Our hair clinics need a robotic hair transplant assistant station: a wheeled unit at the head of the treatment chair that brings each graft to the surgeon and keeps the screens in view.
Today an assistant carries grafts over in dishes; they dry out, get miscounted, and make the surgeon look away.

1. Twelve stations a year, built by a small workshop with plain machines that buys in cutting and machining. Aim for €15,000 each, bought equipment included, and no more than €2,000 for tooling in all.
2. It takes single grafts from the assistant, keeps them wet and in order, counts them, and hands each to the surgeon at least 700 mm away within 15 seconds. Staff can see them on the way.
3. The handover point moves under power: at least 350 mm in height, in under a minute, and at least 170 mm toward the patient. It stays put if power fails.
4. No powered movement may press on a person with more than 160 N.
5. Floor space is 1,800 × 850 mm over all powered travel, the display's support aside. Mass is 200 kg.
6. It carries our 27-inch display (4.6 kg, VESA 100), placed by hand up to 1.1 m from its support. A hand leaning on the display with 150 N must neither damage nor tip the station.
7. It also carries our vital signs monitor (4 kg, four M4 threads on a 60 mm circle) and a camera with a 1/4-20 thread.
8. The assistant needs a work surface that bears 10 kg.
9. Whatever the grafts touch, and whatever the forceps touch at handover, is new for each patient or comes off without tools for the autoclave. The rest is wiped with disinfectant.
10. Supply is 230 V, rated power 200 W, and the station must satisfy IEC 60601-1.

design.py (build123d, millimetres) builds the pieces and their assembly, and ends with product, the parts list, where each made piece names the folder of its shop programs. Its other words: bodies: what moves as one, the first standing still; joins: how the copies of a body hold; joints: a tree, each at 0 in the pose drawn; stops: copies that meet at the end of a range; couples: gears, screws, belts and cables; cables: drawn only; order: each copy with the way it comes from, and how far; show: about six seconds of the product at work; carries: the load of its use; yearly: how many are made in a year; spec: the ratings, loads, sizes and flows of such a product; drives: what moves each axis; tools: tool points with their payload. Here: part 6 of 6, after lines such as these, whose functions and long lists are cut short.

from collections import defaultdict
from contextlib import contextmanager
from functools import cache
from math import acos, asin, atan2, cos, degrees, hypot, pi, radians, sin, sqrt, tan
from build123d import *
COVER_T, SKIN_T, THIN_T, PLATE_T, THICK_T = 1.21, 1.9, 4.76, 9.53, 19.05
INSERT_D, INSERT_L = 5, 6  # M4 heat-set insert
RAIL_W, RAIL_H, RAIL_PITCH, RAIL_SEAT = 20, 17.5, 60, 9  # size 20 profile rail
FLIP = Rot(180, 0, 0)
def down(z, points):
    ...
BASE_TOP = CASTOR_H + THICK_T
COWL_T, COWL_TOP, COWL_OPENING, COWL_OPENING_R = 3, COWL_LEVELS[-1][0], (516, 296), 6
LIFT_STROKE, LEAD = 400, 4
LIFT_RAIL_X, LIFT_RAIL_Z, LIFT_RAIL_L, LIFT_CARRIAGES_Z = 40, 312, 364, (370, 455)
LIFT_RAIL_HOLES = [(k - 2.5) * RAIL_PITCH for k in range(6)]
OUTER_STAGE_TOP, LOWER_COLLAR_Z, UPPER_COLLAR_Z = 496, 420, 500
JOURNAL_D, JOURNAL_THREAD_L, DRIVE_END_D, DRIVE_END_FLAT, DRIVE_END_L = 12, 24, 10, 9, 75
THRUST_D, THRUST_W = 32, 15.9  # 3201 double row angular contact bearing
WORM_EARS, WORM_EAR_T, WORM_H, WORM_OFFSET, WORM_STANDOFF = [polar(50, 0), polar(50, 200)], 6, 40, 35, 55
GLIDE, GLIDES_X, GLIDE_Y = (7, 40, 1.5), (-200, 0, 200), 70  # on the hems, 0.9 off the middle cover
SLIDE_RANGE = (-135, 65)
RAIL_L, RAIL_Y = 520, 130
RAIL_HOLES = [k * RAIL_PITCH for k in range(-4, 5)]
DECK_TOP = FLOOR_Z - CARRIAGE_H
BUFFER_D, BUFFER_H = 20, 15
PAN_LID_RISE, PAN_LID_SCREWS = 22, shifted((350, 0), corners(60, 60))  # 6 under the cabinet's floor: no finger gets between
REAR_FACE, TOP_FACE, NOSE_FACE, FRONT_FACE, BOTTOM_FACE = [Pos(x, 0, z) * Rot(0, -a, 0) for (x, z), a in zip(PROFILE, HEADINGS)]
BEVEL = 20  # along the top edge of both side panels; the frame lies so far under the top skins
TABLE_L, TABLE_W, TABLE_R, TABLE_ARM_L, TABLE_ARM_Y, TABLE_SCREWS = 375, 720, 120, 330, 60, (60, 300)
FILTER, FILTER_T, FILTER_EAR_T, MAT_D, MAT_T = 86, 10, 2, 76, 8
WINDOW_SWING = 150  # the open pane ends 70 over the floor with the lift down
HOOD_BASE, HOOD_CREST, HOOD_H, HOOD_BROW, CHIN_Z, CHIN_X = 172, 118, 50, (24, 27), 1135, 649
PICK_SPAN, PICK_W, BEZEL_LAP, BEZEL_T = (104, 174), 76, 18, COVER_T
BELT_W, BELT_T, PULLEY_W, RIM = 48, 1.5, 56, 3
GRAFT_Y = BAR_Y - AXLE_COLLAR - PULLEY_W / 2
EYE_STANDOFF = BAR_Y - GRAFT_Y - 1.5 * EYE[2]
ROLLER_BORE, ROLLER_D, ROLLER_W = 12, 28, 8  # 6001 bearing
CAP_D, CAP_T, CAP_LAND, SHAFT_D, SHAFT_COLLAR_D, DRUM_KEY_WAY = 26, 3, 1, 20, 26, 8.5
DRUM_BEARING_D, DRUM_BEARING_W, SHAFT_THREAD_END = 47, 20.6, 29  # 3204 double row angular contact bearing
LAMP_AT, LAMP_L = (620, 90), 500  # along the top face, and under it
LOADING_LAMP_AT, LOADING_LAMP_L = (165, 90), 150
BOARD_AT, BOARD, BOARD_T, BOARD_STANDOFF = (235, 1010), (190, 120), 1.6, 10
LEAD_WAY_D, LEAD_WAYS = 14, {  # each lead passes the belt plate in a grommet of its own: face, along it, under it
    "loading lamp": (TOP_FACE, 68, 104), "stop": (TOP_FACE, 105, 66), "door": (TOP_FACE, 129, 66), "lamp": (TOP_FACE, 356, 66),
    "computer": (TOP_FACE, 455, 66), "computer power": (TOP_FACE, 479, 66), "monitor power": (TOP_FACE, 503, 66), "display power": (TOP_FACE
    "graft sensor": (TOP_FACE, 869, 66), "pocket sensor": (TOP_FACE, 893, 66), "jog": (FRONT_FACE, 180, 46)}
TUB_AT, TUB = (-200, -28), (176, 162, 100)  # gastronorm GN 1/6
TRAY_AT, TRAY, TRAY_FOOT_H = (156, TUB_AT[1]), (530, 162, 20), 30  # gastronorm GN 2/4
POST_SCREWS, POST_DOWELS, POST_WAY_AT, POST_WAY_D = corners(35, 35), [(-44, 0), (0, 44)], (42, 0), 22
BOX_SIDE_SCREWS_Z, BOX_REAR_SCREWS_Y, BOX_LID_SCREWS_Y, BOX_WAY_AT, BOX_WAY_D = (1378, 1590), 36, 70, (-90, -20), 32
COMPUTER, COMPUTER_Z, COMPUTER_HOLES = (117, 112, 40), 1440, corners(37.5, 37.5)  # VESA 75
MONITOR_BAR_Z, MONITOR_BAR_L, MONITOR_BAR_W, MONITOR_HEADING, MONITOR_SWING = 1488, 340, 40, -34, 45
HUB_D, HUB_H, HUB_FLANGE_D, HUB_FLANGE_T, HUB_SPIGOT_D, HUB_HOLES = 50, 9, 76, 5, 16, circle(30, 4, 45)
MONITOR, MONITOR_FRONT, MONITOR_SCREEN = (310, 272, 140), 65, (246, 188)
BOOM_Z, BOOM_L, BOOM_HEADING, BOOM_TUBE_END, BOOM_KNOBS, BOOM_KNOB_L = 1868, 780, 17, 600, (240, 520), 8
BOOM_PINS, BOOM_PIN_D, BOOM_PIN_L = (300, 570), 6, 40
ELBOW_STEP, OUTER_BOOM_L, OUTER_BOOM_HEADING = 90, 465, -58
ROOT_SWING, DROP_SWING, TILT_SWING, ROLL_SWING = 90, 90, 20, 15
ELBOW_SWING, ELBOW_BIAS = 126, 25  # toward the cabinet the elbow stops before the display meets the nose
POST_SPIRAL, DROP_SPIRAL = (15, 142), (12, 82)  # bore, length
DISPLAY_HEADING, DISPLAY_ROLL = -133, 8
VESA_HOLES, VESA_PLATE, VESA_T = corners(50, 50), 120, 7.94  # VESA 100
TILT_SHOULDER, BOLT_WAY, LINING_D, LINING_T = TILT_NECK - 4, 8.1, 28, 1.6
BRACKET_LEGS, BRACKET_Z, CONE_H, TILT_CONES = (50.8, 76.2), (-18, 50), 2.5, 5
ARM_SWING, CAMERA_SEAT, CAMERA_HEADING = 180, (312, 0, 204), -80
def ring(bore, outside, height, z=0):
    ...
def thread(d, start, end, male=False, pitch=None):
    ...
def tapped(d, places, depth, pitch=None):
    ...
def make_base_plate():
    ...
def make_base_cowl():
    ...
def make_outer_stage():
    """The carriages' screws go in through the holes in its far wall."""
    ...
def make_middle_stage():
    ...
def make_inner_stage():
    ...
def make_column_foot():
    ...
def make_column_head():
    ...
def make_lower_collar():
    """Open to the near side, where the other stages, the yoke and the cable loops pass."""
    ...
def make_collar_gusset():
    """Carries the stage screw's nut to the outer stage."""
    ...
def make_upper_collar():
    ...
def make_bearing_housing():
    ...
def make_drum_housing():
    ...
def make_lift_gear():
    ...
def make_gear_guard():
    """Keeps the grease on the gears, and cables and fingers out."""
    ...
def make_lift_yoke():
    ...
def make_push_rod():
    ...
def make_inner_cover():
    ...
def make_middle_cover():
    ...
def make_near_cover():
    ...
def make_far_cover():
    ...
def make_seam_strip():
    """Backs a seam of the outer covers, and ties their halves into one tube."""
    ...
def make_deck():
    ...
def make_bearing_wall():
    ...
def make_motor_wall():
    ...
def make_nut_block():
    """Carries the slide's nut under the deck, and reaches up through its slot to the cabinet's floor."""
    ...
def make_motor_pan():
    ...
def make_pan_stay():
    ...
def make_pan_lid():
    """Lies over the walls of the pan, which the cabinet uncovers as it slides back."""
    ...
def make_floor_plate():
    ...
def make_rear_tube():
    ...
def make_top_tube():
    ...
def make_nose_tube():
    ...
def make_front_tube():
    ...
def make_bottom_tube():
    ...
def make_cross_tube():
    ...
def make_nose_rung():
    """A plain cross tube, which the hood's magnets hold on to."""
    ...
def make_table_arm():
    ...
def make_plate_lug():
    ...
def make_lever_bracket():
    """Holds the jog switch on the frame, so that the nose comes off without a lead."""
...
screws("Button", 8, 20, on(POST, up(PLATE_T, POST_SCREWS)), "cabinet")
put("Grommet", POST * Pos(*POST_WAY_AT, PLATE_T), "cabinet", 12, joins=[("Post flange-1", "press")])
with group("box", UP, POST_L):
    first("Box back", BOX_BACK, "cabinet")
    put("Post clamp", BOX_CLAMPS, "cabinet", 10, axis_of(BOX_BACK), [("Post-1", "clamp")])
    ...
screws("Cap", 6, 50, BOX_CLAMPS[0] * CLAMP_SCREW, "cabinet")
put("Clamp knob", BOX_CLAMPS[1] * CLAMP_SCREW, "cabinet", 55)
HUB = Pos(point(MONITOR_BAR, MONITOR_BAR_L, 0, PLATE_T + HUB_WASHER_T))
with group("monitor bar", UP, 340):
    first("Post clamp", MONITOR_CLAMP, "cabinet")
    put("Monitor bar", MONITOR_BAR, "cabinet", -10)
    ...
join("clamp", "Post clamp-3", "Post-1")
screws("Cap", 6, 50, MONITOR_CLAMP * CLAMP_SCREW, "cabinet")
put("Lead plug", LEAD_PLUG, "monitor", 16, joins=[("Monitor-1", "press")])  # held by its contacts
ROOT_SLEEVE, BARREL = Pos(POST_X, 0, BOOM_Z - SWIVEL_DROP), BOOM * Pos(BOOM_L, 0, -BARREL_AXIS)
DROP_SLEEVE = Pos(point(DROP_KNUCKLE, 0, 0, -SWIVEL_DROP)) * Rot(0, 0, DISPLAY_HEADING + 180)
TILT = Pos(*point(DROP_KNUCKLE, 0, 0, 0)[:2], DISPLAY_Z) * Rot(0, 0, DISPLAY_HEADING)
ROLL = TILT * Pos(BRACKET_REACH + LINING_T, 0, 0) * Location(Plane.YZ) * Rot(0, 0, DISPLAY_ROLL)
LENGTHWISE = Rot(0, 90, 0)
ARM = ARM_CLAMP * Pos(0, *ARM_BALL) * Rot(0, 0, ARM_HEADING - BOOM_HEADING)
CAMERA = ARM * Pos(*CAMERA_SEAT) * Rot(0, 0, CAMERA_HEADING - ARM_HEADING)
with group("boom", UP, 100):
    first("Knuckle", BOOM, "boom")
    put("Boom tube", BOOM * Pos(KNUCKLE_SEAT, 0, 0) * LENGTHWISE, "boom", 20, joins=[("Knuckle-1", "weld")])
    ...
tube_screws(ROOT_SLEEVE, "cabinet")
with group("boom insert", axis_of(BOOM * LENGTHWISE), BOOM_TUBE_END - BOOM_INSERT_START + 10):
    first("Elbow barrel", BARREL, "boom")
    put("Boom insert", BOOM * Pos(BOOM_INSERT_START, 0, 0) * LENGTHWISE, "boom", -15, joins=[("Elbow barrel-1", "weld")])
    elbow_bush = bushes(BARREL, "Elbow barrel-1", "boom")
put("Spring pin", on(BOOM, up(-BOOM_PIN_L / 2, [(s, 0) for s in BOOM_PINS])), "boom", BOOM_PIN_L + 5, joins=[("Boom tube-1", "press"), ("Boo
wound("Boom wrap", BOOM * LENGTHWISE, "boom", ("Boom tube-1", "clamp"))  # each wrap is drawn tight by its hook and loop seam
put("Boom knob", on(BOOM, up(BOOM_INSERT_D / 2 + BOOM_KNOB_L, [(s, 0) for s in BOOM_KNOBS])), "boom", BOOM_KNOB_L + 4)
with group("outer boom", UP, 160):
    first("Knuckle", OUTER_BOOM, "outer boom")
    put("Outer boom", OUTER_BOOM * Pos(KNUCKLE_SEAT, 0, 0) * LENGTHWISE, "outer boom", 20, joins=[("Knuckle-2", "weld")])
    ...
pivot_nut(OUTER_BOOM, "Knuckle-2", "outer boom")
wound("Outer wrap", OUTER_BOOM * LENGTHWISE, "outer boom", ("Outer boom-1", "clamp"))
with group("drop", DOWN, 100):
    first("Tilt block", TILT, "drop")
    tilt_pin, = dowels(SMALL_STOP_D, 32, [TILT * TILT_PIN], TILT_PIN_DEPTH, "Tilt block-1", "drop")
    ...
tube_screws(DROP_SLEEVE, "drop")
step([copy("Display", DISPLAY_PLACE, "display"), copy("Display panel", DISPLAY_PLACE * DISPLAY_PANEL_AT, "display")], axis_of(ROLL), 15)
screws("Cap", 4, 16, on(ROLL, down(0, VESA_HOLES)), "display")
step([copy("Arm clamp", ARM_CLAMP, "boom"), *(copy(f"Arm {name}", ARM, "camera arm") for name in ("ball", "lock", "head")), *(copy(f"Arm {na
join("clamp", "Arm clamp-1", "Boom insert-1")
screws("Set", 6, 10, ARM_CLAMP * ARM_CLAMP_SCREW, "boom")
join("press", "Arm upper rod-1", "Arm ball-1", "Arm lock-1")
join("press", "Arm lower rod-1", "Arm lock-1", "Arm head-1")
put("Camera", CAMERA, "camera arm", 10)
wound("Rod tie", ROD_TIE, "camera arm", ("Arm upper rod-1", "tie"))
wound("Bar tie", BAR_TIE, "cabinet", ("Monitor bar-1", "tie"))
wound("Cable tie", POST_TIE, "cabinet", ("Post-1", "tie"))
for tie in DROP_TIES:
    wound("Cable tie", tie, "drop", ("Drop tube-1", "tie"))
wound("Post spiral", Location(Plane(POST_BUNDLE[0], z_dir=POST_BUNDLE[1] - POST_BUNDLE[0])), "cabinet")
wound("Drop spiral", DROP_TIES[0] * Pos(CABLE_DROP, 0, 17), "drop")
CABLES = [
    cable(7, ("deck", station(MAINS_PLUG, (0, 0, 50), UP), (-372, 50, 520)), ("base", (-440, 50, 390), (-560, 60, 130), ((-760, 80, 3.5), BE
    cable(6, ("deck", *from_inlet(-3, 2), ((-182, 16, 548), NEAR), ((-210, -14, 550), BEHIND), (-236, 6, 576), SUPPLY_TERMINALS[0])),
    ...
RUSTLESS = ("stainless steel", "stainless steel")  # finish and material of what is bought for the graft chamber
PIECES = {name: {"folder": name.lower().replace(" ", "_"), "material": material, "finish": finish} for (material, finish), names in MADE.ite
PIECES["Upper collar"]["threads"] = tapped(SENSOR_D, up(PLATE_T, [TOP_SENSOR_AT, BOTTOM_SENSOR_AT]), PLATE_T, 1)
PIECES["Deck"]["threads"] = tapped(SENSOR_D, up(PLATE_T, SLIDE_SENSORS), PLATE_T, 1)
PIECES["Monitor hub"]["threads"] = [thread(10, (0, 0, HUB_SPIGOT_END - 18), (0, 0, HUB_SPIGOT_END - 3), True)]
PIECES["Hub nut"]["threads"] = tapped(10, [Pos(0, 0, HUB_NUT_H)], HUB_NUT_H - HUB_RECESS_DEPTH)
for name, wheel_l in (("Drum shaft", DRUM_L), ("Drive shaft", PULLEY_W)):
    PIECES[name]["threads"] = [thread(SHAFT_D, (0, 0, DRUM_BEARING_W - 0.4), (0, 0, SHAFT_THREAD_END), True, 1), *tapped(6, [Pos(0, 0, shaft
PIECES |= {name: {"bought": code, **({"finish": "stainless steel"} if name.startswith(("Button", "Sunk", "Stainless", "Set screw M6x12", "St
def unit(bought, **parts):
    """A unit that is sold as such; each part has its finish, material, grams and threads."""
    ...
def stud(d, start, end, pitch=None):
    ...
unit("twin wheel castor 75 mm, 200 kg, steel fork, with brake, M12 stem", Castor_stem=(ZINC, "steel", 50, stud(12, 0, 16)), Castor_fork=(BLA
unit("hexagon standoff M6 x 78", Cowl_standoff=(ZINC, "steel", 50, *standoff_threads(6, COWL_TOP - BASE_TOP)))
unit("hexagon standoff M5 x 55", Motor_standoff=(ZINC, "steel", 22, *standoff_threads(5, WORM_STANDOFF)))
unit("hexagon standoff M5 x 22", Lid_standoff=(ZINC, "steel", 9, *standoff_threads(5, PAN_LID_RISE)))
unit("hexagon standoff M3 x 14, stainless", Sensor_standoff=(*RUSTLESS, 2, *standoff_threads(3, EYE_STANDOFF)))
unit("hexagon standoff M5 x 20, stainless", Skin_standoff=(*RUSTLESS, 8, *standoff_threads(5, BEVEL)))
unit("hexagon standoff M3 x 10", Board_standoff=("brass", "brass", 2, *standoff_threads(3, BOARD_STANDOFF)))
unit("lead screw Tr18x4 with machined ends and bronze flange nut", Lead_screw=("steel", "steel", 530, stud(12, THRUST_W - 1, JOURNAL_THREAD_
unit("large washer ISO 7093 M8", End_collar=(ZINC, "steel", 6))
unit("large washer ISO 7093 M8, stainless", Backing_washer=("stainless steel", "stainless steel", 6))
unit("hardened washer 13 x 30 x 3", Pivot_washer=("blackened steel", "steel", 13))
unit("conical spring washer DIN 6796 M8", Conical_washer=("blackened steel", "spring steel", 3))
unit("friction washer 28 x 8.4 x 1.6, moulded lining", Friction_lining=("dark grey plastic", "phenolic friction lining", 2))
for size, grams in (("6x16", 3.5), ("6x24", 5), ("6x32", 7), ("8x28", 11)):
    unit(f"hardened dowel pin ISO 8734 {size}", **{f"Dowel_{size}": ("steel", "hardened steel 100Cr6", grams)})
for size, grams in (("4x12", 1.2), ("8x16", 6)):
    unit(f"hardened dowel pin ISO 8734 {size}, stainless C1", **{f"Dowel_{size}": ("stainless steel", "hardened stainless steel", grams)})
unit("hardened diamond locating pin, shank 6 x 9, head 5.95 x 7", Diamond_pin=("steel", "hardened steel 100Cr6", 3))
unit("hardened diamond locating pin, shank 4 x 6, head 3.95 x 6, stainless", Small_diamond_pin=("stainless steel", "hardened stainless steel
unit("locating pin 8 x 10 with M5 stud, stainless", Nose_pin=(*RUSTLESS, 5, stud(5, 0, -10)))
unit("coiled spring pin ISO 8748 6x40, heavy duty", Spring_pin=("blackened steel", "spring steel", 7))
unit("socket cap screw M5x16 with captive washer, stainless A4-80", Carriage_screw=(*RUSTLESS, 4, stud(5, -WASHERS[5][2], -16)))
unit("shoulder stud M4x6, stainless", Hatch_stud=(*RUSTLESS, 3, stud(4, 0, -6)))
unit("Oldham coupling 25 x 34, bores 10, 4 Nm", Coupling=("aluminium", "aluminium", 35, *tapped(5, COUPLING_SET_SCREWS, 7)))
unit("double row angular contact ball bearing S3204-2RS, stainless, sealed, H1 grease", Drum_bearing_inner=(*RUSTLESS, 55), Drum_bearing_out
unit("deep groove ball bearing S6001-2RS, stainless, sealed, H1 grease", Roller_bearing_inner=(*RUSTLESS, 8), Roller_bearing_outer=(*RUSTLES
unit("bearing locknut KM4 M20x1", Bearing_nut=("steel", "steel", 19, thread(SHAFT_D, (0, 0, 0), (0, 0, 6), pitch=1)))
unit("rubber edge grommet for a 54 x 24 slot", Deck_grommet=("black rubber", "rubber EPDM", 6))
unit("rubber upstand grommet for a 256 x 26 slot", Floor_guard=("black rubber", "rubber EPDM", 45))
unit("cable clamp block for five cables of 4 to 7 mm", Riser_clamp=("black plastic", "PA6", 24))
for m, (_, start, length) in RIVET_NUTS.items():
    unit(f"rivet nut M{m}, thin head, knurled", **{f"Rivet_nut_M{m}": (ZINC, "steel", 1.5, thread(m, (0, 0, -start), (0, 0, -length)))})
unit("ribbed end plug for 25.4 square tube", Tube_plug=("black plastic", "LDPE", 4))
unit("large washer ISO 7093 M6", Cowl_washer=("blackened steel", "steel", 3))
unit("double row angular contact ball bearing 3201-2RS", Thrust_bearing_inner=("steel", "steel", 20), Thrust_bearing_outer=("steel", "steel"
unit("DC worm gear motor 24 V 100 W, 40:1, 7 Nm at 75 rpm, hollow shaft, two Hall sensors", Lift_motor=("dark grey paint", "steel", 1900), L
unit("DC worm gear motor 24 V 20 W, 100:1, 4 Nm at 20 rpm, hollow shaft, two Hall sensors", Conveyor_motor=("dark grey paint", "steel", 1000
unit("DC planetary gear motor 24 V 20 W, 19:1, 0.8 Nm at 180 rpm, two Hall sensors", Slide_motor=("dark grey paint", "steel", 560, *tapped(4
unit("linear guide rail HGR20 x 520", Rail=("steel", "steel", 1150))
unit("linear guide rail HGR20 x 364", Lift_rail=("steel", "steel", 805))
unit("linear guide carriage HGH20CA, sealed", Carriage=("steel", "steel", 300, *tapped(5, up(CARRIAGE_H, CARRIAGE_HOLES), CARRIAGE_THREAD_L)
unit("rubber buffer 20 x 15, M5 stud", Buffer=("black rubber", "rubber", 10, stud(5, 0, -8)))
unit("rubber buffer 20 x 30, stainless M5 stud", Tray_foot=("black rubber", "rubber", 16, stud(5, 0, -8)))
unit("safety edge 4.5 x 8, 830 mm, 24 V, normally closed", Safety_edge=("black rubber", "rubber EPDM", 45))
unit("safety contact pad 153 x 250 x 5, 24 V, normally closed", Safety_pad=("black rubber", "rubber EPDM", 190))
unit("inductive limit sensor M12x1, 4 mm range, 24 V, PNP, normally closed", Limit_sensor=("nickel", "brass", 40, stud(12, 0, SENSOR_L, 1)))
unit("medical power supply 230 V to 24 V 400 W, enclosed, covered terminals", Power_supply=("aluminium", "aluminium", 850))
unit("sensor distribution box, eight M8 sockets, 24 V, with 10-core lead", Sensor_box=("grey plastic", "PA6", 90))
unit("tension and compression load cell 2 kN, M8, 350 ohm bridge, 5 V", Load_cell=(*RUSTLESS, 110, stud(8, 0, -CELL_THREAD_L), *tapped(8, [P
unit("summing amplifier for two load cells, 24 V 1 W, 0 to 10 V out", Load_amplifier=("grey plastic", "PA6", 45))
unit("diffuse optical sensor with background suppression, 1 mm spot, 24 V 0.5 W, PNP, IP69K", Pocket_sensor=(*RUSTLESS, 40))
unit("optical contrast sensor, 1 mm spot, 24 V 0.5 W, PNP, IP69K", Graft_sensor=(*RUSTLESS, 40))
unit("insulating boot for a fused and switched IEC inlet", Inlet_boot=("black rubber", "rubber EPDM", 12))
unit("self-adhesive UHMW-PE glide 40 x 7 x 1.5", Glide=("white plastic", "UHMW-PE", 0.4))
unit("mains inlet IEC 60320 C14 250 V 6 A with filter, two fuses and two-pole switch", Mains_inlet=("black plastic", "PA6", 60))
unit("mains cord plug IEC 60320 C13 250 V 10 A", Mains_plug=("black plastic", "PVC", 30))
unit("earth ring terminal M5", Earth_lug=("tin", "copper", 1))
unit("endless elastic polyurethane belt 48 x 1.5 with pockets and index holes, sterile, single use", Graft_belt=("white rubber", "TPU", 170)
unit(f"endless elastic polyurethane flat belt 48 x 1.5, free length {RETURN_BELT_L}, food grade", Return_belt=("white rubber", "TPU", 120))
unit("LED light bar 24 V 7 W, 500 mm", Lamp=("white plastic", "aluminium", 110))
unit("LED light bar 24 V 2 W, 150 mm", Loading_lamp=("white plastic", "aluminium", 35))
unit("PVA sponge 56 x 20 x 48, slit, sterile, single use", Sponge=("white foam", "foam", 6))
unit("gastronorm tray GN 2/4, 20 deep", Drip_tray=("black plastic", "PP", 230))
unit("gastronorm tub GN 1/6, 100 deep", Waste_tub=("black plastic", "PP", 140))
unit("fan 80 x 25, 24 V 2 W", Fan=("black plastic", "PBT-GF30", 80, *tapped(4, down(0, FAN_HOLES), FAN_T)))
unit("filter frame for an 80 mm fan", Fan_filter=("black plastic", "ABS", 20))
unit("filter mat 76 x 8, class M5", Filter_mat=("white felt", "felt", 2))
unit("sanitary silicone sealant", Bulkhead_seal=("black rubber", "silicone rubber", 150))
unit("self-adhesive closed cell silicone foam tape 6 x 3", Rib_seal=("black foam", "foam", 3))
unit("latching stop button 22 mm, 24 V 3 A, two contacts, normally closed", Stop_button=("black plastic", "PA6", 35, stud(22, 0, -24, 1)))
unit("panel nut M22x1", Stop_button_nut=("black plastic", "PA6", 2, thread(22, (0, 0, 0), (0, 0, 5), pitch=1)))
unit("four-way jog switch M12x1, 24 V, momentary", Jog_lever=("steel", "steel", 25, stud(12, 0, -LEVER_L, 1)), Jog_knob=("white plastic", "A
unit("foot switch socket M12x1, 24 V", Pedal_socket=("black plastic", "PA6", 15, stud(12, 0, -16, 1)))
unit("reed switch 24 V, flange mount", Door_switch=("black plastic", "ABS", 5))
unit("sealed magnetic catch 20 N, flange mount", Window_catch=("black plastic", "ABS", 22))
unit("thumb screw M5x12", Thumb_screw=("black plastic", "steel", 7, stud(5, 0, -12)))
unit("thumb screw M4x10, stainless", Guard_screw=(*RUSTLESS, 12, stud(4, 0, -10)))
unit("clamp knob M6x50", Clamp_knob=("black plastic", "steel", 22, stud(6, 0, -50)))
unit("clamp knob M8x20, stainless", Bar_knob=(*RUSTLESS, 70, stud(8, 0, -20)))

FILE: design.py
unit("clamp knob M8x8", Boom_knob=("black plastic", "steel", 16, stud(8, 0, -BOOM_KNOB_L)))
unit("one-way torque hinge 50 x 50, 7 Nm opening, free closing, stop at 150 degrees", Hinge_frame_leaf=(*RUSTLESS, 54), Hinge_window_leaf=(*RUSTLESS, 46))
unit("fanless mini computer 24 V 25 W", Computer=("black plastic", "aluminium", 700, *tapped(4, down(0, COMPUTER_HOLES), 8)))
unit("vital signs monitor 12.1 inch, 24 V 35 W", Monitor=("white plastic", "ABS", 3400, *tapped(4, down(0, HUB_HOLES), 8)), Monitor_screen=("#14161c plastic", "glass", 500), Monitor_knob=("grey plastic", "ABS", 8))
unit("oximeter lead plug", Lead_plug=("#2f7fd0 plastic", "PVC", 15))
unit("display 27 inch, 24 V 30 W, VESA 100", Display=("black plastic", "ABS", 3200, *tapped(4, down(0, VESA_HOLES), 10)), Display_panel=("#5b666e plastic", "glass", 1400))
unit("flanged thin-wall polymer plain bearing 25 x 26 x 25", Bush=("dark grey plastic", "PA6", 2))
unit("disc spring DIN 2093 23 x 12.2 x 1", Disc_spring=("blackened steel", "spring steel", 2))
unit("disc spring DIN 2093 20 x 10.2 x 0.5", Small_disc_spring=("blackened steel", "spring steel", 1))
unit("neoprene cable sleeve 650 mm, hook and loop", Boom_wrap=("black rubber", "rubber CR", 90))
unit("neoprene cable sleeve 370 mm, hook and loop", Outer_wrap=("black rubber", "rubber CR", 55))
unit("hook and loop cable tie 12 mm", Cable_tie=("black rubber", "fabric", 3))
unit("hook and loop cable tie 12 mm, short", Rod_tie=("black rubber", "fabric", 1))
unit("hook and loop cable tie 12 mm, medium", Bar_tie=("black rubber", "fabric", 2))
unit("cable grommet for a 22 mm hole", Grommet=("black rubber", "rubber EPDM", 3))
unit("sealing cable grommet for a 14 mm hole, cables of 3 to 7 mm", Lead_grommet=("black rubber", "rubber EPDM", 1.5))
unit("spiral cable wrap 15 mm", Post_spiral=("black plastic", "LDPE", 6))
unit("spiral cable wrap 12 mm", Drop_spiral=("black plastic", "LDPE", 3))
for name in ("Post spiral", "Drop spiral"):
    PIECES[name]["flexible"] = True
unit("cable grommet for a 32 mm hole", Box_grommet=("black rubber", "rubber EPDM", 5))
unit("friction arm with tube clamp, 1/4-20 stud", Arm_clamp=("black paint", "aluminium", 260, *tapped(6, [ARM_CLAMP_SCREW], 10)), Arm_ball=("black paint", "aluminium", 150), Arm_lock=("black paint", "aluminium", 110),
     Arm_upper_rod=("stainless steel", "stainless steel", 90), Arm_lower_rod=("stainless steel", "stainless steel", 90),
     Arm_head=("black paint", "aluminium", 100, thread(6.35, CAMERA_SEAT, (*CAMERA_SEAT[:2], CAMERA_SEAT[2] + 5), True, 1.27)))
unit("USB camera 1080p, 5 V 2 W", Camera=("black plastic", "ABS", 160, thread(6.35, (0, 0, 0), (0, 0, 6), pitch=1.27)))


# ================================================================ motion
def hinge_joint(name, carrier, body, place, limits=None, **words):
    return {"name": name, "type": "hinge", "on": carrier, "moves": body, "at": point(place, 0, 0, 0), "axis": axis_of(place), **({"range": list(limits)} if limits else {}), **words}


def swing(half, pose):
    return -half - pose, half - pose


ARM_ASIDE = {"camera arm": ARM_SWING}  # the camera stands in the outer boom's way, and is swung aside by hand
SWINGS = {
    "boom root": (swing(ROOT_SWING, BOOM_HEADING), root_pin, "Swivel sleeve-1"),
    "elbow": (swing(ELBOW_SWING, OUTER_BOOM_HEADING - BOOM_HEADING - ELBOW_BIAS), elbow_pin, "Elbow barrel-1"),
    "drop swivel": (swing(DROP_SWING, DISPLAY_HEADING - OUTER_BOOM_HEADING), drop_pin, "Swivel sleeve-2"),
    "display tilt": (swing(TILT_SWING, 0), tilt_pin, "Tilt bracket-1"),
    "display roll": (swing(ROLL_SWING, DISPLAY_ROLL), roll_pin, "VESA plate-1"),
    "monitor swivel": (swing(MONITOR_SWING, 0), monitor_pin, "Monitor bar-1"),
    "camera arm": ((0, ARM_SWING), "Arm ball-1", "Arm clamp-1"),
}
JOINTS = [
    {"name": "lift", "type": "slide", "on": "base", "moves": "deck", "at": [0, 0, UPPER_COLLAR_Z], "axis": UP, "range": [0, LIFT_STROKE]},
    {"name": "lift stage", "type": "slide", "on": "base", "moves": "middle stage", "at": [0, 0, LOWER_COLLAR_Z], "axis": UP, "range": [0, LIFT_STROKE / 2]},
    hinge_joint("stage screw", "middle stage", "stage screw", STAGE_SCREW),
    hinge_joint("deck screw", "middle stage", "deck screw", DECK_SCREW),
    {"name": "slide", "type": "slide", "on": "deck", "moves": "cabinet", "at": [0, 0, DECK_TOP + RAIL_H], "axis": AHEAD, "range": list(SLIDE_RANGE)},
    hinge_joint("slide screw", "deck", "slide screw", SLIDE_SCREW),
    hinge_joint("conveyor", "cabinet", "return pulley", DRIVE_SEAT),
    hinge_joint("drum", "cabinet", "drum", DRUM_SEAT),
    *(hinge_joint(body, "cabinet", body, hub * Pos(0, 0, PULLEY_W / 2) * FLIP) for body, (_, hub) in ROLLERS.items()),
    hinge_joint("window", "cabinet", "window", HINGES[0] * LENGTHWISE, (0, WINDOW_SWING), holds_by=["Hinge frame leaf-1", "Hinge window leaf-1"]),
    hinge_joint("monitor swivel", "cabinet", "monitor", HUB, SWINGS["monitor swivel"][0], holds_by=["Nylon washer M16-1", "Monitor bar-1"]),
    hinge_joint("boom root", "cabinet", "boom", ROOT_SLEEVE, SWINGS["boom root"][0], holds_by=[root_bush, "Knuckle-1"]),
    hinge_joint("elbow", "boom", "outer boom", BARREL, SWINGS["elbow"][0], holds_by=[elbow_bush, "Knuckle-2"], after=ARM_ASIDE),
    hinge_joint("drop swivel", "outer boom", "drop", DROP_SLEEVE, SWINGS["drop swivel"][0], holds_by=[drop_bush, "Knuckle-3"], after=ARM_ASIDE),
    hinge_joint("display tilt", "drop", "tilt", TILT * Rot(-90, 0, 0), SWINGS["display tilt"][0], holds_by=[tilt_lining, "Tilt bracket-1"]),
    hinge_joint("display roll", "tilt", "display", ROLL, SWINGS["display roll"][0], holds_by=[roll_lining, "Tilt bracket-1"]),
    hinge_joint("camera arm", "boom", "camera arm", ARM * Pos(0, 0, 30), SWINGS["camera arm"][0], holds_by=["Arm clamp-1", "Arm ball-1"]),
    *(joint for k, castor in enumerate(CASTOR_PLACES, 1) for joint in (
        hinge_joint(f"castor {k}", "base", f"castor {k}", castor * Pos(0, 0, -15)),
        hinge_joint(f"wheel {k}", f"castor {k}", f"wheel {k}", castor * Pos(*CASTOR_AXLE) * Rot(-90, 0, 0)))),
]
STOPS = [
    {"joint": "lift", "at": 0, "between": ["Inner stage-1", "Column foot-1"]},
    {"joint": "lift", "at": LIFT_STROKE, "between": ["Lead nut-2", "Upper collar-1"]},
    {"joint": "lift stage", "at": 0, "between": ["Middle stage-1", "Column foot-1"]},
    {"joint": "lift stage", "at": LIFT_STROKE / 2, "between": ["End collar-1", "Lead nut-1"]},
    *({"joint": "slide", "at": end, "between": ["Nut block-1", f"Buffer-{k}"]} for k, end in enumerate(SLIDE_RANGE, 1)),
    {"joint": "window", "at": 0, "between": ["Window-1", "Near panel-1"]},
    {"joint": "window", "at": WINDOW_SWING, "between": ["Hinge window leaf-1", "Hinge frame leaf-1"]},
    *({"joint": name, "at": end, "between": [pin, seat]} for name, (ends, pin, seat) in SWINGS.items() for end in ends),
]
COUPLES = [
    {"follows": "deck screw", "drive": "lift", "ratio": -360 / (2 * LEAD), "between": ["Lead screw-2", "Lead nut-2"], "unit": True},
    {"follows": "stage screw", "drive": "deck screw", "ratio": -1, "between": ["Lift gear-1", "Lift gear-2"]},
    {"follows": "lift stage", "drive": "stage screw", "ratio": LEAD / 360, "between": ["Lead nut-1", "Lead screw-1"], "unit": True},
    {"follows": "slide screw", "drive": "slide", "ratio": -360 / LEAD, "between": ["Lead screw-3", "Lead nut-3"], "unit": True},
    *({"follows": body, "drive": "conveyor", "between": [wheel, "Return pulley-1"], "belt": "Return belt-1"} for body, wheel in (("drum", "Drum-1"), ("wiper idler", "Idler-1"))),
    *({"follows": body, "drive": "drum", "between": [wheel, "Drum-1"], "belt": "Graft belt-1", **({"crossed": True} if body == "tension idler" else {})} for body, (wheel, _) in ROLLERS.items() if body != "wiper idler"),
]
# A Tr18x4 screw has 38% efficiency, and with a lead angle of 4.5 degrees it locks itself. Each peak is set by the current limit of the motor's driver.
# Lift: 7 Nm on two screws give 2090 N at 5 A and 2700 N at the limit of 6.5 A; weight, payload and the rails' drag ask 1570 N.
#   U1 holds it to 6.5 mm/s of the 10 it could do, and keeps belt and slide at rest meanwhile, while the computer dims the display: by estimate the station then draws 188 W of its 200 W, which is to be measured.
# Slide: held to 0.5 A, the motor pushes with 140 N, which a head or hand bears; rails and cables ask 40 N.
# Conveyor: held to 0.6 A, the motor gives 1.6 Nm, which is 34 N at the belt.
DRIVES = [
    {"joint": "lift", "by": ["Lift motor-1", "Lift motor output-1"], "rated": 2090, "peak": 2700, "speed": 6.5},
    {"joint": "slide", "by": ["Slide motor-1", "Slide motor shaft-1"], "rated": 140, "peak": 140, "speed": 12},
    {"joint": "conveyor", "by": ["Conveyor motor-1", "Conveyor motor output-1"], "rated": 1.6, "peak": 1.6, "speed": 120},
]
SHOW = [
    {"move": {"lift": 300, "slide": -110}, "seconds": 1.5},
    {"light": True, "move": {"slide": 60, "boom root": 25, "elbow": 10, "drop swivel": 25, "monitor swivel": 25}, "seconds": 1.5},
    {"move": {"conveyor": 720, "display tilt": 12, "display roll": -DISPLAY_ROLL}, "seconds": 2, "steady": True},
    {"move": {"lift": 0, "slide": 0, "boom root": 0, "elbow": 0, "drop swivel": 0, "monitor swivel": 0, "display tilt": 0, "display roll": 0}, "seconds": 1.5},
]

def copies(piece, shape):
    return [place * shape for place in PLACES[piece]]


if __name__ == "__main__":
    assembly = Compound(children=[
        *copies("Base plate", make_base_plate()),  # Base plate
        *copies("Castor stem", make_castor_stem()),  # Castor stem
        *copies("Castor fork", make_castor_fork()),  # Castor fork
        *copies("Castor wheel", make_castor_wheel()),  # Castor wheel
        *copies("Dowel 6x24", dowel(6, 24)),  # Dowel 6x24
        *copies("Cowl standoff", standoff(6, 10, COWL_TOP - BASE_TOP)),  # Cowl standoff
        *copies("Base cowl", make_base_cowl()),  # Base cowl
        *copies("Cowl washer", ring(*LARGE_WASHERS[6])),  # Cowl washer
        *copies("Button screw M6x12", button_screw(6, 12)),  # Button screw M6x12
        *copies("Column foot", make_column_foot()),  # Column foot
        *copies("Outer stage", make_outer_stage()),  # Outer stage
        *copies("Lower collar", make_lower_collar()),  # Lower collar
        *copies("Collar gusset", make_collar_gusset()),  # Collar gusset
        *copies("Carriage", make_carriage()),  # Carriage
        *copies("Cap screw M5x10", cap_screw(5, 10)),  # Cap screw M5x10
        *copies("Lead screw", make_lead_screw()),  # Lead screw
        *copies("Lead nut", make_lead_nut()),  # Lead nut
        *copies("Cap screw M5x20", cap_screw(5, 20)),  # Cap screw M5x20
        *copies("End collar", ring(*LARGE_WASHERS[8])),  # End collar
        *copies("Cap screw M8x16", cap_screw(8, 16)),  # Cap screw M8x16
        *copies("Cap screw M8x10", cap_screw(8, 10)),  # Cap screw M8x10
        *copies("Cap screw M10x25", cap_screw(10, 25)),  # Cap screw M10x25
        *copies("Inner cover", make_inner_cover()),  # Inner cover
        *copies("Button screw M5x10", button_screw(5, 10)),  # Button screw M5x10
        *copies("Middle stage", make_middle_stage()),  # Middle stage
        *copies("Cap screw M5x35", cap_screw(5, 35)),  # Cap screw M5x35
        *copies("Lift rail", rail(LIFT_RAIL_L, LIFT_RAIL_HOLES)),  # Lift rail
        *copies("Cap screw M5x16", cap_screw(5, 16)),  # Cap screw M5x16
        *copies("Dowel 6x16", dowel(6, 16)),  # Dowel 6x16
        *copies("Upper collar", make_upper_collar()),  # Upper collar
        *copies("Cap screw M8x25", cap_screw(8, 25)),  # Cap screw M8x25
        *copies("Inner stage", make_inner_stage()),  # Inner stage
        *copies("Column head", make_column_head()),  # Column head
        *copies("Diamond pin", diamond_pin(6)),  # Diamond pin
        *copies("Small diamond pin", diamond_pin(4)),  # Small diamond pin
        *copies("Lift yoke", make_lift_yoke()),  # Lift yoke
        *copies("Dowel 4x12", dowel(4, 12)),  # Dowel 4x12
        *copies("Thrust bearing inner", race(JOURNAL_D, 19, THRUST_W)),  # Thrust bearing inner
        *copies("Thrust bearing outer", race(19.1, THRUST_D, THRUST_W)),  # Thrust bearing outer
        *copies("Locknut M12x1", nut(12, 6)),  # Locknut M12x1
        *copies("Bearing housing", make_bearing_housing()),  # Bearing housing
        *copies("Cap screw M5x30", cap_screw(5, 30)),  # Cap screw M5x30
        *copies("Push rod", make_push_rod()),  # Push rod
        *copies("Lift gear", make_lift_gear()),  # Lift gear
        *copies("Set screw M5x8", set_screw(5, 8)),  # Set screw M5x8
        *copies("Gear guard", make_gear_guard()),  # Gear guard
        *copies("Cap screw M4x60", cap_screw(4, 60)),  # Cap screw M4x60
        *copies("Limit sensor", make_limit_sensor()),  # Limit sensor
        *copies("Motor standoff", standoff(5, 8, WORM_STANDOFF)),  # Motor standoff
        *copies("Lift motor", worm_motor(60, 100)),  # Lift motor
        *copies("Lift motor output", make_worm_output()),  # Lift motor output
        *copies("Load cell", make_load_cell()),  # Load cell
        *copies("Middle cover", make_middle_cover()),  # Middle cover
        *copies("Safety edge", make_safety_edge()),  # Safety edge
        *copies("Deck", make_deck()),  # Deck
        *copies("Nut block", make_nut_block()),  # Nut block
        *copies("Bearing wall", make_bearing_wall()),  # Bearing wall
        *copies("Coupling", make_coupling()),  # Coupling
        *copies("Motor wall", make_motor_wall()),  # Motor wall
        *copies("Slide motor", make_slide_motor()),  # Slide motor
        *copies("Slide motor shaft", make_slide_motor_shaft()),  # Slide motor shaft
        *copies("Cap screw M4x16", cap_screw(4, 16)),  # Cap screw M4x16
        *copies("Sunk screw M5x20", sunk_screw(5, 20)),  # Sunk screw M5x20
        *copies("Power supply", make_power_supply()),  # Power supply
        *copies("Cap screw M4x10", cap_screw(4, 10)),  # Cap screw M4x10
        *copies("Sensor box", make_sensor_box()),  # Sensor box
        *copies("Load amplifier", make_load_amplifier()),  # Load amplifier
        *copies("Button screw M4x12", button_screw(4, 12)),  # Button screw M4x12
        *copies("Earth lug", make_earth_lug()),  # Earth lug
        *copies("Rail", rail(RAIL_L, RAIL_HOLES)),  # Rail
        *copies("Buffer", buffer(BUFFER_H)),  # Buffer
        *copies("Deck grommet", make_deck_grommet()),  # Deck grommet
        *copies("Lid standoff", standoff(5, 8, PAN_LID_RISE)),  # Lid standoff
        *copies("Pan lid", make_pan_lid()),  # Pan lid
        *copies("Sunk screw M10x20", sunk_screw(10, 20)),  # Sunk screw M10x20
        *copies("Sunk screw M8x20", sunk_screw(8, 20)),  # Sunk screw M8x20
        *copies("Floor plate", make_floor_plate()),  # Floor plate
        *copies("Stainless screw M8x10", cap_screw(8, 10)),  # Stainless screw M8x10
        *copies("Floor guard", make_floor_guard()),  # Floor guard
        *copies("Carriage screw", make_carriage_screw()),  # Carriage screw
        *copies("Stainless screw M6x20", cap_screw(6, 20)),  # Stainless screw M6x20
        *copies("Tray foot", buffer(TRAY_FOOT_H)),  # Tray foot
        *copies("Rear tube", make_rear_tube()),  # Rear tube
        *copies("Top tube", make_top_tube()),  # Top tube
        *copies("Nose tube", make_nose_tube()),  # Nose tube
        *copies("Front tube", make_front_tube()),  # Front tube
        *copies("Bottom tube", make_bottom_tube()),  # Bottom tube
        *copies("Cross tube", make_cross_tube()),  # Cross tube
        *copies("Nose rung", make_nose_rung()),  # Nose rung
        *copies("Bulkhead", make_bulkhead()),  # Bulkhead
        *copies("Lever bracket", make_lever_bracket()),  # Lever bracket
        *copies("Plate lug", make_plate_lug()),  # Plate lug
        *copies("Saddle cheek", make_saddle_cheek()),  # Saddle cheek
        *copies("Post shelf", make_post_shelf()),  # Post shelf
        *copies("Saddle strap", make_saddle_strap()),  # Saddle strap
        *copies("Table arm", make_table_arm()),  # Table arm
        *copies("Rivet nut M5", rivet_nut(5)),  # Rivet nut M5
        *copies("Rivet nut M4", rivet_nut(4)),  # Rivet nut M4
        *copies("Button screw M5x20", button_screw(5, 20)),  # Button screw M5x20
        *copies("Near cover", make_near_cover()),  # Near cover
        *copies("Stud M5x10", dowel(5, 10)),  # Stud M5x10
        *copies("Nut M5", nut(5)),  # Nut M5
        *copies("Far cover", make_far_cover()),  # Far cover
        *copies("Glide", slab(*GLIDE)),  # Glide
        *copies("Seam strip", make_seam_strip()),  # Seam strip
        *copies("Button screw M4x6", button_screw(4, 6)),  # Button screw M4x6
        *copies("Clinch nut M3", clinch_nut(3, 4.2, 6.3, 1.5)),  # Clinch nut M3
        *copies("Mains inlet", make_mains_inlet()),  # Mains inlet
        *copies("Inlet boot", make_inlet_boot()),  # Inlet boot
        *copies("Button screw M3x8", button_screw(3, 8)),  # Button screw M3x8
        *copies("Mains plug", make_mains_plug()),  # Mains plug
        *copies("Motor pan", make_motor_pan()),  # Motor pan
        *copies("Pan stay", make_pan_stay()),  # Pan stay
        *copies("Safety pad", make_safety_pad()),  # Safety pad
        *copies("Belt plate", make_belt_plate()),  # Belt plate
        *copies("Drum shaft", make_drum_shaft()),  # Drum shaft
        *copies("Drum bearing inner", race(SHAFT_D, 28, DRUM_BEARING_W)),  # Drum bearing inner
        *copies("Drum bearing outer", race(28.1, DRUM_BEARING_D, DRUM_BEARING_W)),  # Drum bearing outer
        *copies("Bearing nut", make_bearing_nut()),  # Bearing nut
        *copies("Drum housing", make_drum_housing()),  # Drum housing
        *copies("Stainless screw M5x35", cap_screw(5, 35)),  # Stainless screw M5x35
        *copies("Drum", make_drum()),  # Drum
        *copies("Hub cap", make_hub_cap()),  # Hub cap
        *copies("Button screw M6x16", button_screw(6, 16)),  # Button screw M6x16
        *copies("Set screw M6x12", set_screw(6, 12)),  # Set screw M6x12
        *copies("Drive shaft", make_drive_shaft()),  # Drive shaft
        *copies("Return pulley", make_return_pulley()),  # Return pulley
        *copies("Pulley arm", make_pulley_arm()),  # Pulley arm
        *copies("Button screw M8x20", button_screw(8, 20)),  # Button screw M8x20
        *copies("Axle", make_axle()),  # Axle
        *copies("Idler", make_idler()),  # Idler
        *copies("Roller bearing outer", race(17.2, ROLLER_D, ROLLER_W)),  # Roller bearing outer
        *copies("Roller bearing inner", race(ROLLER_BORE, 17.1, ROLLER_W)),  # Roller bearing inner
        *copies("Button screw M6x70", button_screw(6, 70)),  # Button screw M6x70
        *copies("Return belt", make_return_belt()),  # Return belt
        *copies("Wiper bracket", make_wiper_bracket()),  # Wiper bracket
        *copies("Wiper felt", make_wiper_felt()),  # Wiper felt
        *copies("Button screw M4x10", button_screw(4, 10)),  # Button screw M4x10
        *copies("Nip guard", make_nip_guard()),  # Nip guard
        *copies("Sponge bracket", make_sponge_bracket()),  # Sponge bracket
        *copies("Lamp", lamp(LAMP_L)),  # Lamp
        *copies("Loading lamp", lamp(LOADING_LAMP_L)),  # Loading lamp
        *copies("Lead grommet", grommet(LEAD_WAY_D, 0.7)),  # Lead grommet
        *copies("Bar spacer", make_bar_spacer()),  # Bar spacer
        *copies("Tension bar", make_tension_bar()),  # Tension bar
        *copies("Board standoff", standoff(3, 5.5, BOARD_STANDOFF)),  # Board standoff
        *copies("Controller board", make_controller_board()),  # Controller board
        *copies("Riser clamp", make_riser_clamp()),  # Riser clamp
        *copies("Stainless screw M4x30", cap_screw(4, 30)),  # Stainless screw M4x30
        *copies("Button screw M6x20", button_screw(6, 20)),  # Button screw M6x20
        *copies("Conveyor motor", worm_motor(44, 70)),  # Conveyor motor
        *copies("Conveyor motor output", make_worm_output()),  # Conveyor motor output
        *copies("Drip guide", make_drip_guide()),  # Drip guide
        *copies("Guard screw", knob(4, 10, 16, 10)),  # Guard screw
        *copies("Nose bar", make_nose_bar()),  # Nose bar
        *copies("Nose pulley", make_nose_pulley()),  # Nose pulley
        *copies("Sensor standoff", standoff(3, 5.5, EYE_STANDOFF)),  # Sensor standoff
        *copies("Pocket sensor", make_belt_sensor()),  # Pocket sensor
        *copies("Graft sensor", make_belt_sensor()),  # Graft sensor
        *copies("Stainless screw M3x30", cap_screw(3, 30)),  # Stainless screw M3x30
        *copies("Bar knob", knob(8, 20, 36, 24)),  # Bar knob
        *copies("Sponge", make_sponge()),  # Sponge
        *copies("Graft belt", make_graft_belt()),  # Graft belt
        *copies("Drip tray", gastronorm(TRAY, 3)),  # Drip tray
        *copies("Waste tub", gastronorm(TUB, 10)),  # Waste tub
        *copies("Skin standoff", standoff(5, 8, BEVEL)),  # Skin standoff
        *copies("Top skin", make_top_skin()),  # Top skin
        *copies("Nose hood", make_nose_hood()),  # Nose hood
        *copies("Insert M4", ring(4, INSERT_D, INSERT_L, -INSERT_L)),  # Insert M4
        *copies("Magnet", slug(MAGNET_D, MAGNET_T)),  # Magnet
        *copies("Nose chin", make_nose_chin()),  # Nose chin
        *copies("Nose pin", make_nose_pin()),  # Nose pin
        *copies("Rib seal", make_rib_seal()),  # Rib seal
        *copies("Jog lever", make_jog_lever()),  # Jog lever
        *copies("Jog knob", make_jog_knob()),  # Jog knob
        *copies("Washer M4", washer(4)),  # Washer M4
        *copies("Pick bezel", make_pick_bezel()),  # Pick bezel
        *copies("Front cover", make_front_cover()),  # Front cover
        *copies("Pedal socket", make_pedal_socket()),  # Pedal socket
        *copies("Button screw M5x12", button_screw(5, 12)),  # Button screw M5x12
        *copies("Front baffle", make_front_baffle()),  # Front baffle
        *copies("Rear skin", make_rear_skin()),  # Rear skin
        *copies("Clinch nut M4", clinch_nut(4, 5.4, 7.9, 2)),  # Clinch nut M4
        *copies("Hatch stud", make_hatch_stud()),  # Hatch stud
        *copies("Rear hatch", make_rear_hatch()),  # Rear hatch
        *copies("Loading cover", make_loading_cover()),  # Loading cover
        *copies("Port liner", make_port_liner()),  # Port liner
        *copies("Port pane", make_port_pane()),  # Port pane
        *copies("Bulkhead seal", make_bulkhead_seal()),  # Bulkhead seal
        *copies("Button pod", make_button_pod()),  # Button pod
        *copies("Stop button", make_stop_button()),  # Stop button
        *copies("Stop button nut", ring(22, 28, 5)),  # Stop button nut
        *copies("Button screw M4x8", button_screw(4, 8)),  # Button screw M4x8
        *copies("Post foot", make_post_foot()),  # Post foot
        *copies("Button screw M4x20", button_screw(4, 20)),  # Button screw M4x20
        *copies("Far panel", make_far_panel()),  # Far panel
        *copies("Fan", make_fan()),  # Fan
        *copies("Filter mat", slug(MAT_D, MAT_T)),  # Filter mat
        *copies("Fan filter", make_fan_filter()),  # Fan filter
        *copies("Near panel", make_near_panel()),  # Near panel
        *copies("Stud M3x10", dowel(3, 10)),  # Stud M3x10
        *copies("Door switch", make_door_switch()),  # Door switch
        *copies("Window catch", make_window_catch()),  # Window catch
        *copies("Nut M3", nut(3)),  # Nut M3
        *copies("Thumb screw", knob(5, 12, 18, 12)),  # Thumb screw
        *copies("Hinge spacer", make_hinge_spacer()),  # Hinge spacer
        *copies("Window", make_window()),  # Window
        *copies("Hinge strip", make_hinge_strip()),  # Hinge strip
        *copies("Catch strike", make_catch_strike()),  # Catch strike
        *copies("Window grip", make_window_grip()),  # Window grip
        *copies("Hinge frame leaf", make_hinge_frame_leaf()),  # Hinge frame leaf
        *copies("Hinge window leaf", make_hinge_window_leaf()),  # Hinge window leaf
        *copies("Sunk screw M4x10", sunk_screw(4, 10)),  # Sunk screw M4x10
        *copies("Sunk screw M4x30", sunk_screw(4, 30)),  # Sunk screw M4x30
        *copies("Table", make_table()),  # Table
        *copies("Sunk screw M5x16", sunk_screw(5, 16)),  # Sunk screw M5x16
        *copies("Tube plug", make_tube_plug()),  # Tube plug
        *copies("Post flange", make_post_flange()),  # Post flange
        *copies("Post", make_post()),  # Post
        *copies("Grommet", grommet(POST_WAY_D)),  # Grommet
        *copies("Box back", make_box_back()),  # Box back
        *copies("Post clamp", make_post_clamp()),  # Post clamp
        *copies("Computer", make_computer()),  # Computer
        *copies("Button screw M4x16", button_screw(4, 16)),  # Button screw M4x16
        *copies("Box lid", make_box_lid()),  # Box lid
        *copies("Box grommet", grommet(BOX_WAY_D)),  # Box grommet
        *copies("Box cover", make_box_cover()),  # Box cover
        *copies("Cap screw M6x50", cap_screw(6, 50)),  # Cap screw M6x50
        *copies("Clamp knob", knob(6, 50, 26, 22)),  # Clamp knob
        *copies("Monitor bar", make_monitor_bar()),  # Monitor bar
        *copies("Cap screw M6x25", cap_screw(6, 25)),  # Cap screw M6x25
        *copies("Nylon washer M16", washer(16)),  # Nylon washer M16
        *copies("Monitor hub", make_monitor_hub()),  # Monitor hub
        *copies("Monitor", make_monitor()),  # Monitor
        *copies("Monitor screen", slab(*MONITOR_SCREEN, 2)),  # Monitor screen
        *copies("Monitor knob", make_monitor_knob()),  # Monitor knob
        *copies("Cap screw M4x12", cap_screw(4, 12)),  # Cap screw M4x12
        *copies("Nylon washer M10", washer(10)),  # Nylon washer M10
        *copies("Washer M10", washer(10)),  # Washer M10
        *copies("Small disc spring", disc_spring(10.2, 20, 0.5, SMALL_DISC_H)),  # Small disc spring
        *copies("Hub nut", make_hub_nut()),  # Hub nut
        *copies("Lead plug", make_lead_plug()),  # Lead plug
        *copies("Knuckle", make_knuckle()),  # Knuckle
        *copies("Boom tube", make_boom_tube()),  # Boom tube
        *copies("Dowel 8x28", dowel(8, 28)),  # Dowel 8x28
        *copies("Dowel 8x16", dowel(8, 16)),  # Dowel 8x16
        *copies("Swivel sleeve", make_swivel_sleeve()),  # Swivel sleeve
        *copies("Bush", make_bush()),  # Bush
        *copies("Pivot washer", ring(*LARGE_WASHERS[12])),  # Pivot washer
        *copies("Disc spring", disc_spring(12.2, 23, 1, DISC_H)),  # Disc spring
        *copies("Locknut M12", nut(12, collar=3.6)),  # Locknut M12
        *copies("Button screw M5x8", button_screw(5, 8)),  # Button screw M5x8
        *copies("Elbow barrel", make_elbow_barrel()),  # Elbow barrel
        *copies("Boom insert", make_boom_insert()),  # Boom insert
        *copies("Spring pin", ring(3, BOOM_PIN_D + 0.06, BOOM_PIN_L)),  # Spring pin
        *copies("Boom wrap", make_boom_wrap()),  # Boom wrap
        *copies("Boom knob", knob(8, BOOM_KNOB_L, 28, 24)),  # Boom knob
        *copies("Outer boom", make_outer_boom()),  # Outer boom
        *copies("Outer wrap", make_outer_wrap()),  # Outer wrap
        *copies("Tilt block", make_tilt_block()),  # Tilt block
        *copies("Dowel 6x32", dowel(6, 32)),  # Dowel 6x32
        *copies("Drop tube", make_drop_tube()),  # Drop tube

        *copies("Friction lining", ring(8.4, LINING_D, LINING_T)),  # Friction lining
        *copies("Tilt bracket", make_tilt_bracket()),  # Tilt bracket
        *copies("VESA plate", make_vesa_plate()),  # VESA plate
        *copies("Sunk screw M8x35", sunk_screw(8, 35)),  # Sunk screw M8x35
        *copies("Backing washer", ring(*LARGE_WASHERS[8])),  # Backing washer
        *copies("Conical washer", disc_spring(8.4, 18, 2, CONE_H)),  # Conical washer
        *copies("Locknut M8", nut(8, collar=2.4)),  # Locknut M8
        *copies("Tilt keeper", make_tilt_keeper()),  # Tilt keeper
        *copies("Cap screw M8x70", cap_screw(8, 70)),  # Cap screw M8x70
        *copies("Display", make_display()),  # Display
        *copies("Display panel", slab(*DISPLAY_PANEL, 2)),  # Display panel
        *copies("Arm clamp", make_arm_clamp()),  # Arm clamp
        *copies("Arm ball", make_arm_ball()),  # Arm ball
        *copies("Arm lock", make_arm_lock()),  # Arm lock
        *copies("Arm head", make_arm_head()),  # Arm head
        *copies("Arm upper rod", slug(ARM_ROD_D, ARM_ROD_L)),  # Arm upper rod
        *copies("Arm lower rod", slug(ARM_ROD_D, ARM_ROD_L)),  # Arm lower rod
        *copies("Set screw M6x10", set_screw(6, 10)),  # Set screw M6x10
        *copies("Camera", make_camera()),  # Camera
        *copies("Rod tie", make_rod_tie()),  # Rod tie
        *copies("Bar tie", make_bar_tie()),  # Bar tie
        *copies("Cable tie", make_cable_tie()),  # Cable tie
        *copies("Post spiral", spiral_wrap(*POST_SPIRAL)),  # Post spiral
        *copies("Drop spiral", spiral_wrap(*DROP_SPIRAL)),  # Drop spiral
    ])

product = {
    "name": "Hair transplant station",
    "yearly": 12,
    "pieces": PIECES,
    "bodies": dict(BODIES),
    "joins": JOINS,  # glue on a thread is thread locker, and crimp is a rivet nut's fold
    "joints": JOINTS,
    "stops": STOPS,
    "couples": COUPLES,
    "drives": DRIVES,
    "tools": [{"on": "Pick bezel-1", "at": point(NOSE_FACE, sum(PICK_SPAN) / 2, GRAFT_Y, HOOD_H), "payload_kg": 0.1},  # where the surgeon takes each graft from its pocket
              {"on": "Camera-1", "at": point(CAMERA, 30, 0, 24), "payload_kg": 0.3}, {"on": "Table-1", "at": point(TABLE, TABLE_L / 2, 0, THIN_T), "payload_kg": 10}],
    # 230 V, 2 A: inlet with two T3.15 A fuses and two-pole switch > supply. Mains goes nowhere else, and stays inside the earthed outer covers.
    # A boot covers the inlet's terminals, and its neck gives their wires a second fixing.
    # Earth: inlet > supply, deck lug and the studs of both outer covers; deck > "earth" riser > belt plate > frame and far panel;
    #   deck > hanging loop > upper collar with the middle covers > hanging loop > lower collar with the inner covers and the base.
    #   F1, 7.5 A: drives, through relays K1 and K2 in series, one for each contact of the stop button. U1 holds their coils, so they stay out until the pedal is pressed again,
    #   and it closes them only if the bus has fallen, which a welded contact would prevent, and has been charged through a resistor.
    #   F2 to F4, 3 A: computer (1.1 A), monitor (1.5 A) and display (1.3 A), through the anchorage under the post.
    #   F5 to F7, self-resetting: converter U2 and the relays (0.3 A); both lamps and the fan (0.5 A); sensor box and belt sensors (0.2 A).
    # 5 V, 0.5 A: converter U2, for controller U1 and the Hall sensors.
    # Lift motor (5 A, limit 6.5 A, read by U1): U3. Slide motor (limit 0.5 A): U4. Conveyor motor (limit 0.6 A): U5. Each motor's cable carries its Hall lines too, and runs uncut to the board.
    # The four limit sensors, the safety edges round the middle cover, the pad under the motor pan and the load amplifier plug into the sensor box, whose lead is the "deck signals" riser.
    # All that the lift raises stands on the two load cells. Whatever chin, table, boom or window comes down on takes weight off them: at 60 N under the running value,
    #   which with the rails' drag is at most 120 N on the obstacle, U1 stops the lift and raises it 20. A rise stops at 60 N over.
    # Gates U6 and U7 let the lift go down only while edges and pad are free and the window is shut. Jog lever, pedal and door switch each have their own cable. No two plugs of different use fit each other.
    # The pocket sensor sees each index hole pass and the graft sensor what lies beside it: U1 stops every pocket at the pick opening, counts the grafts, and takes a late hole for slip.
    # The computer reaches U1 and the monitor by USB serial cables, the display by HDMI and the camera by USB. No brakes: the worm stages and the screws lock themselves.
    "cables": CABLES,
    "order": ORDER,
    "show": SHOW,
    "carries": [{"on": ["Table-1"], "newtons": 100}],
    "spec": {"grams": 200000, "volts": 230, "watts": 200, "mates": [["VESA plate-1", "VESA 100"]],
             "loads": [{"on": "Display-1", "newtons": 150, "way": DOWN}]},  # a hand that leans on the display
}
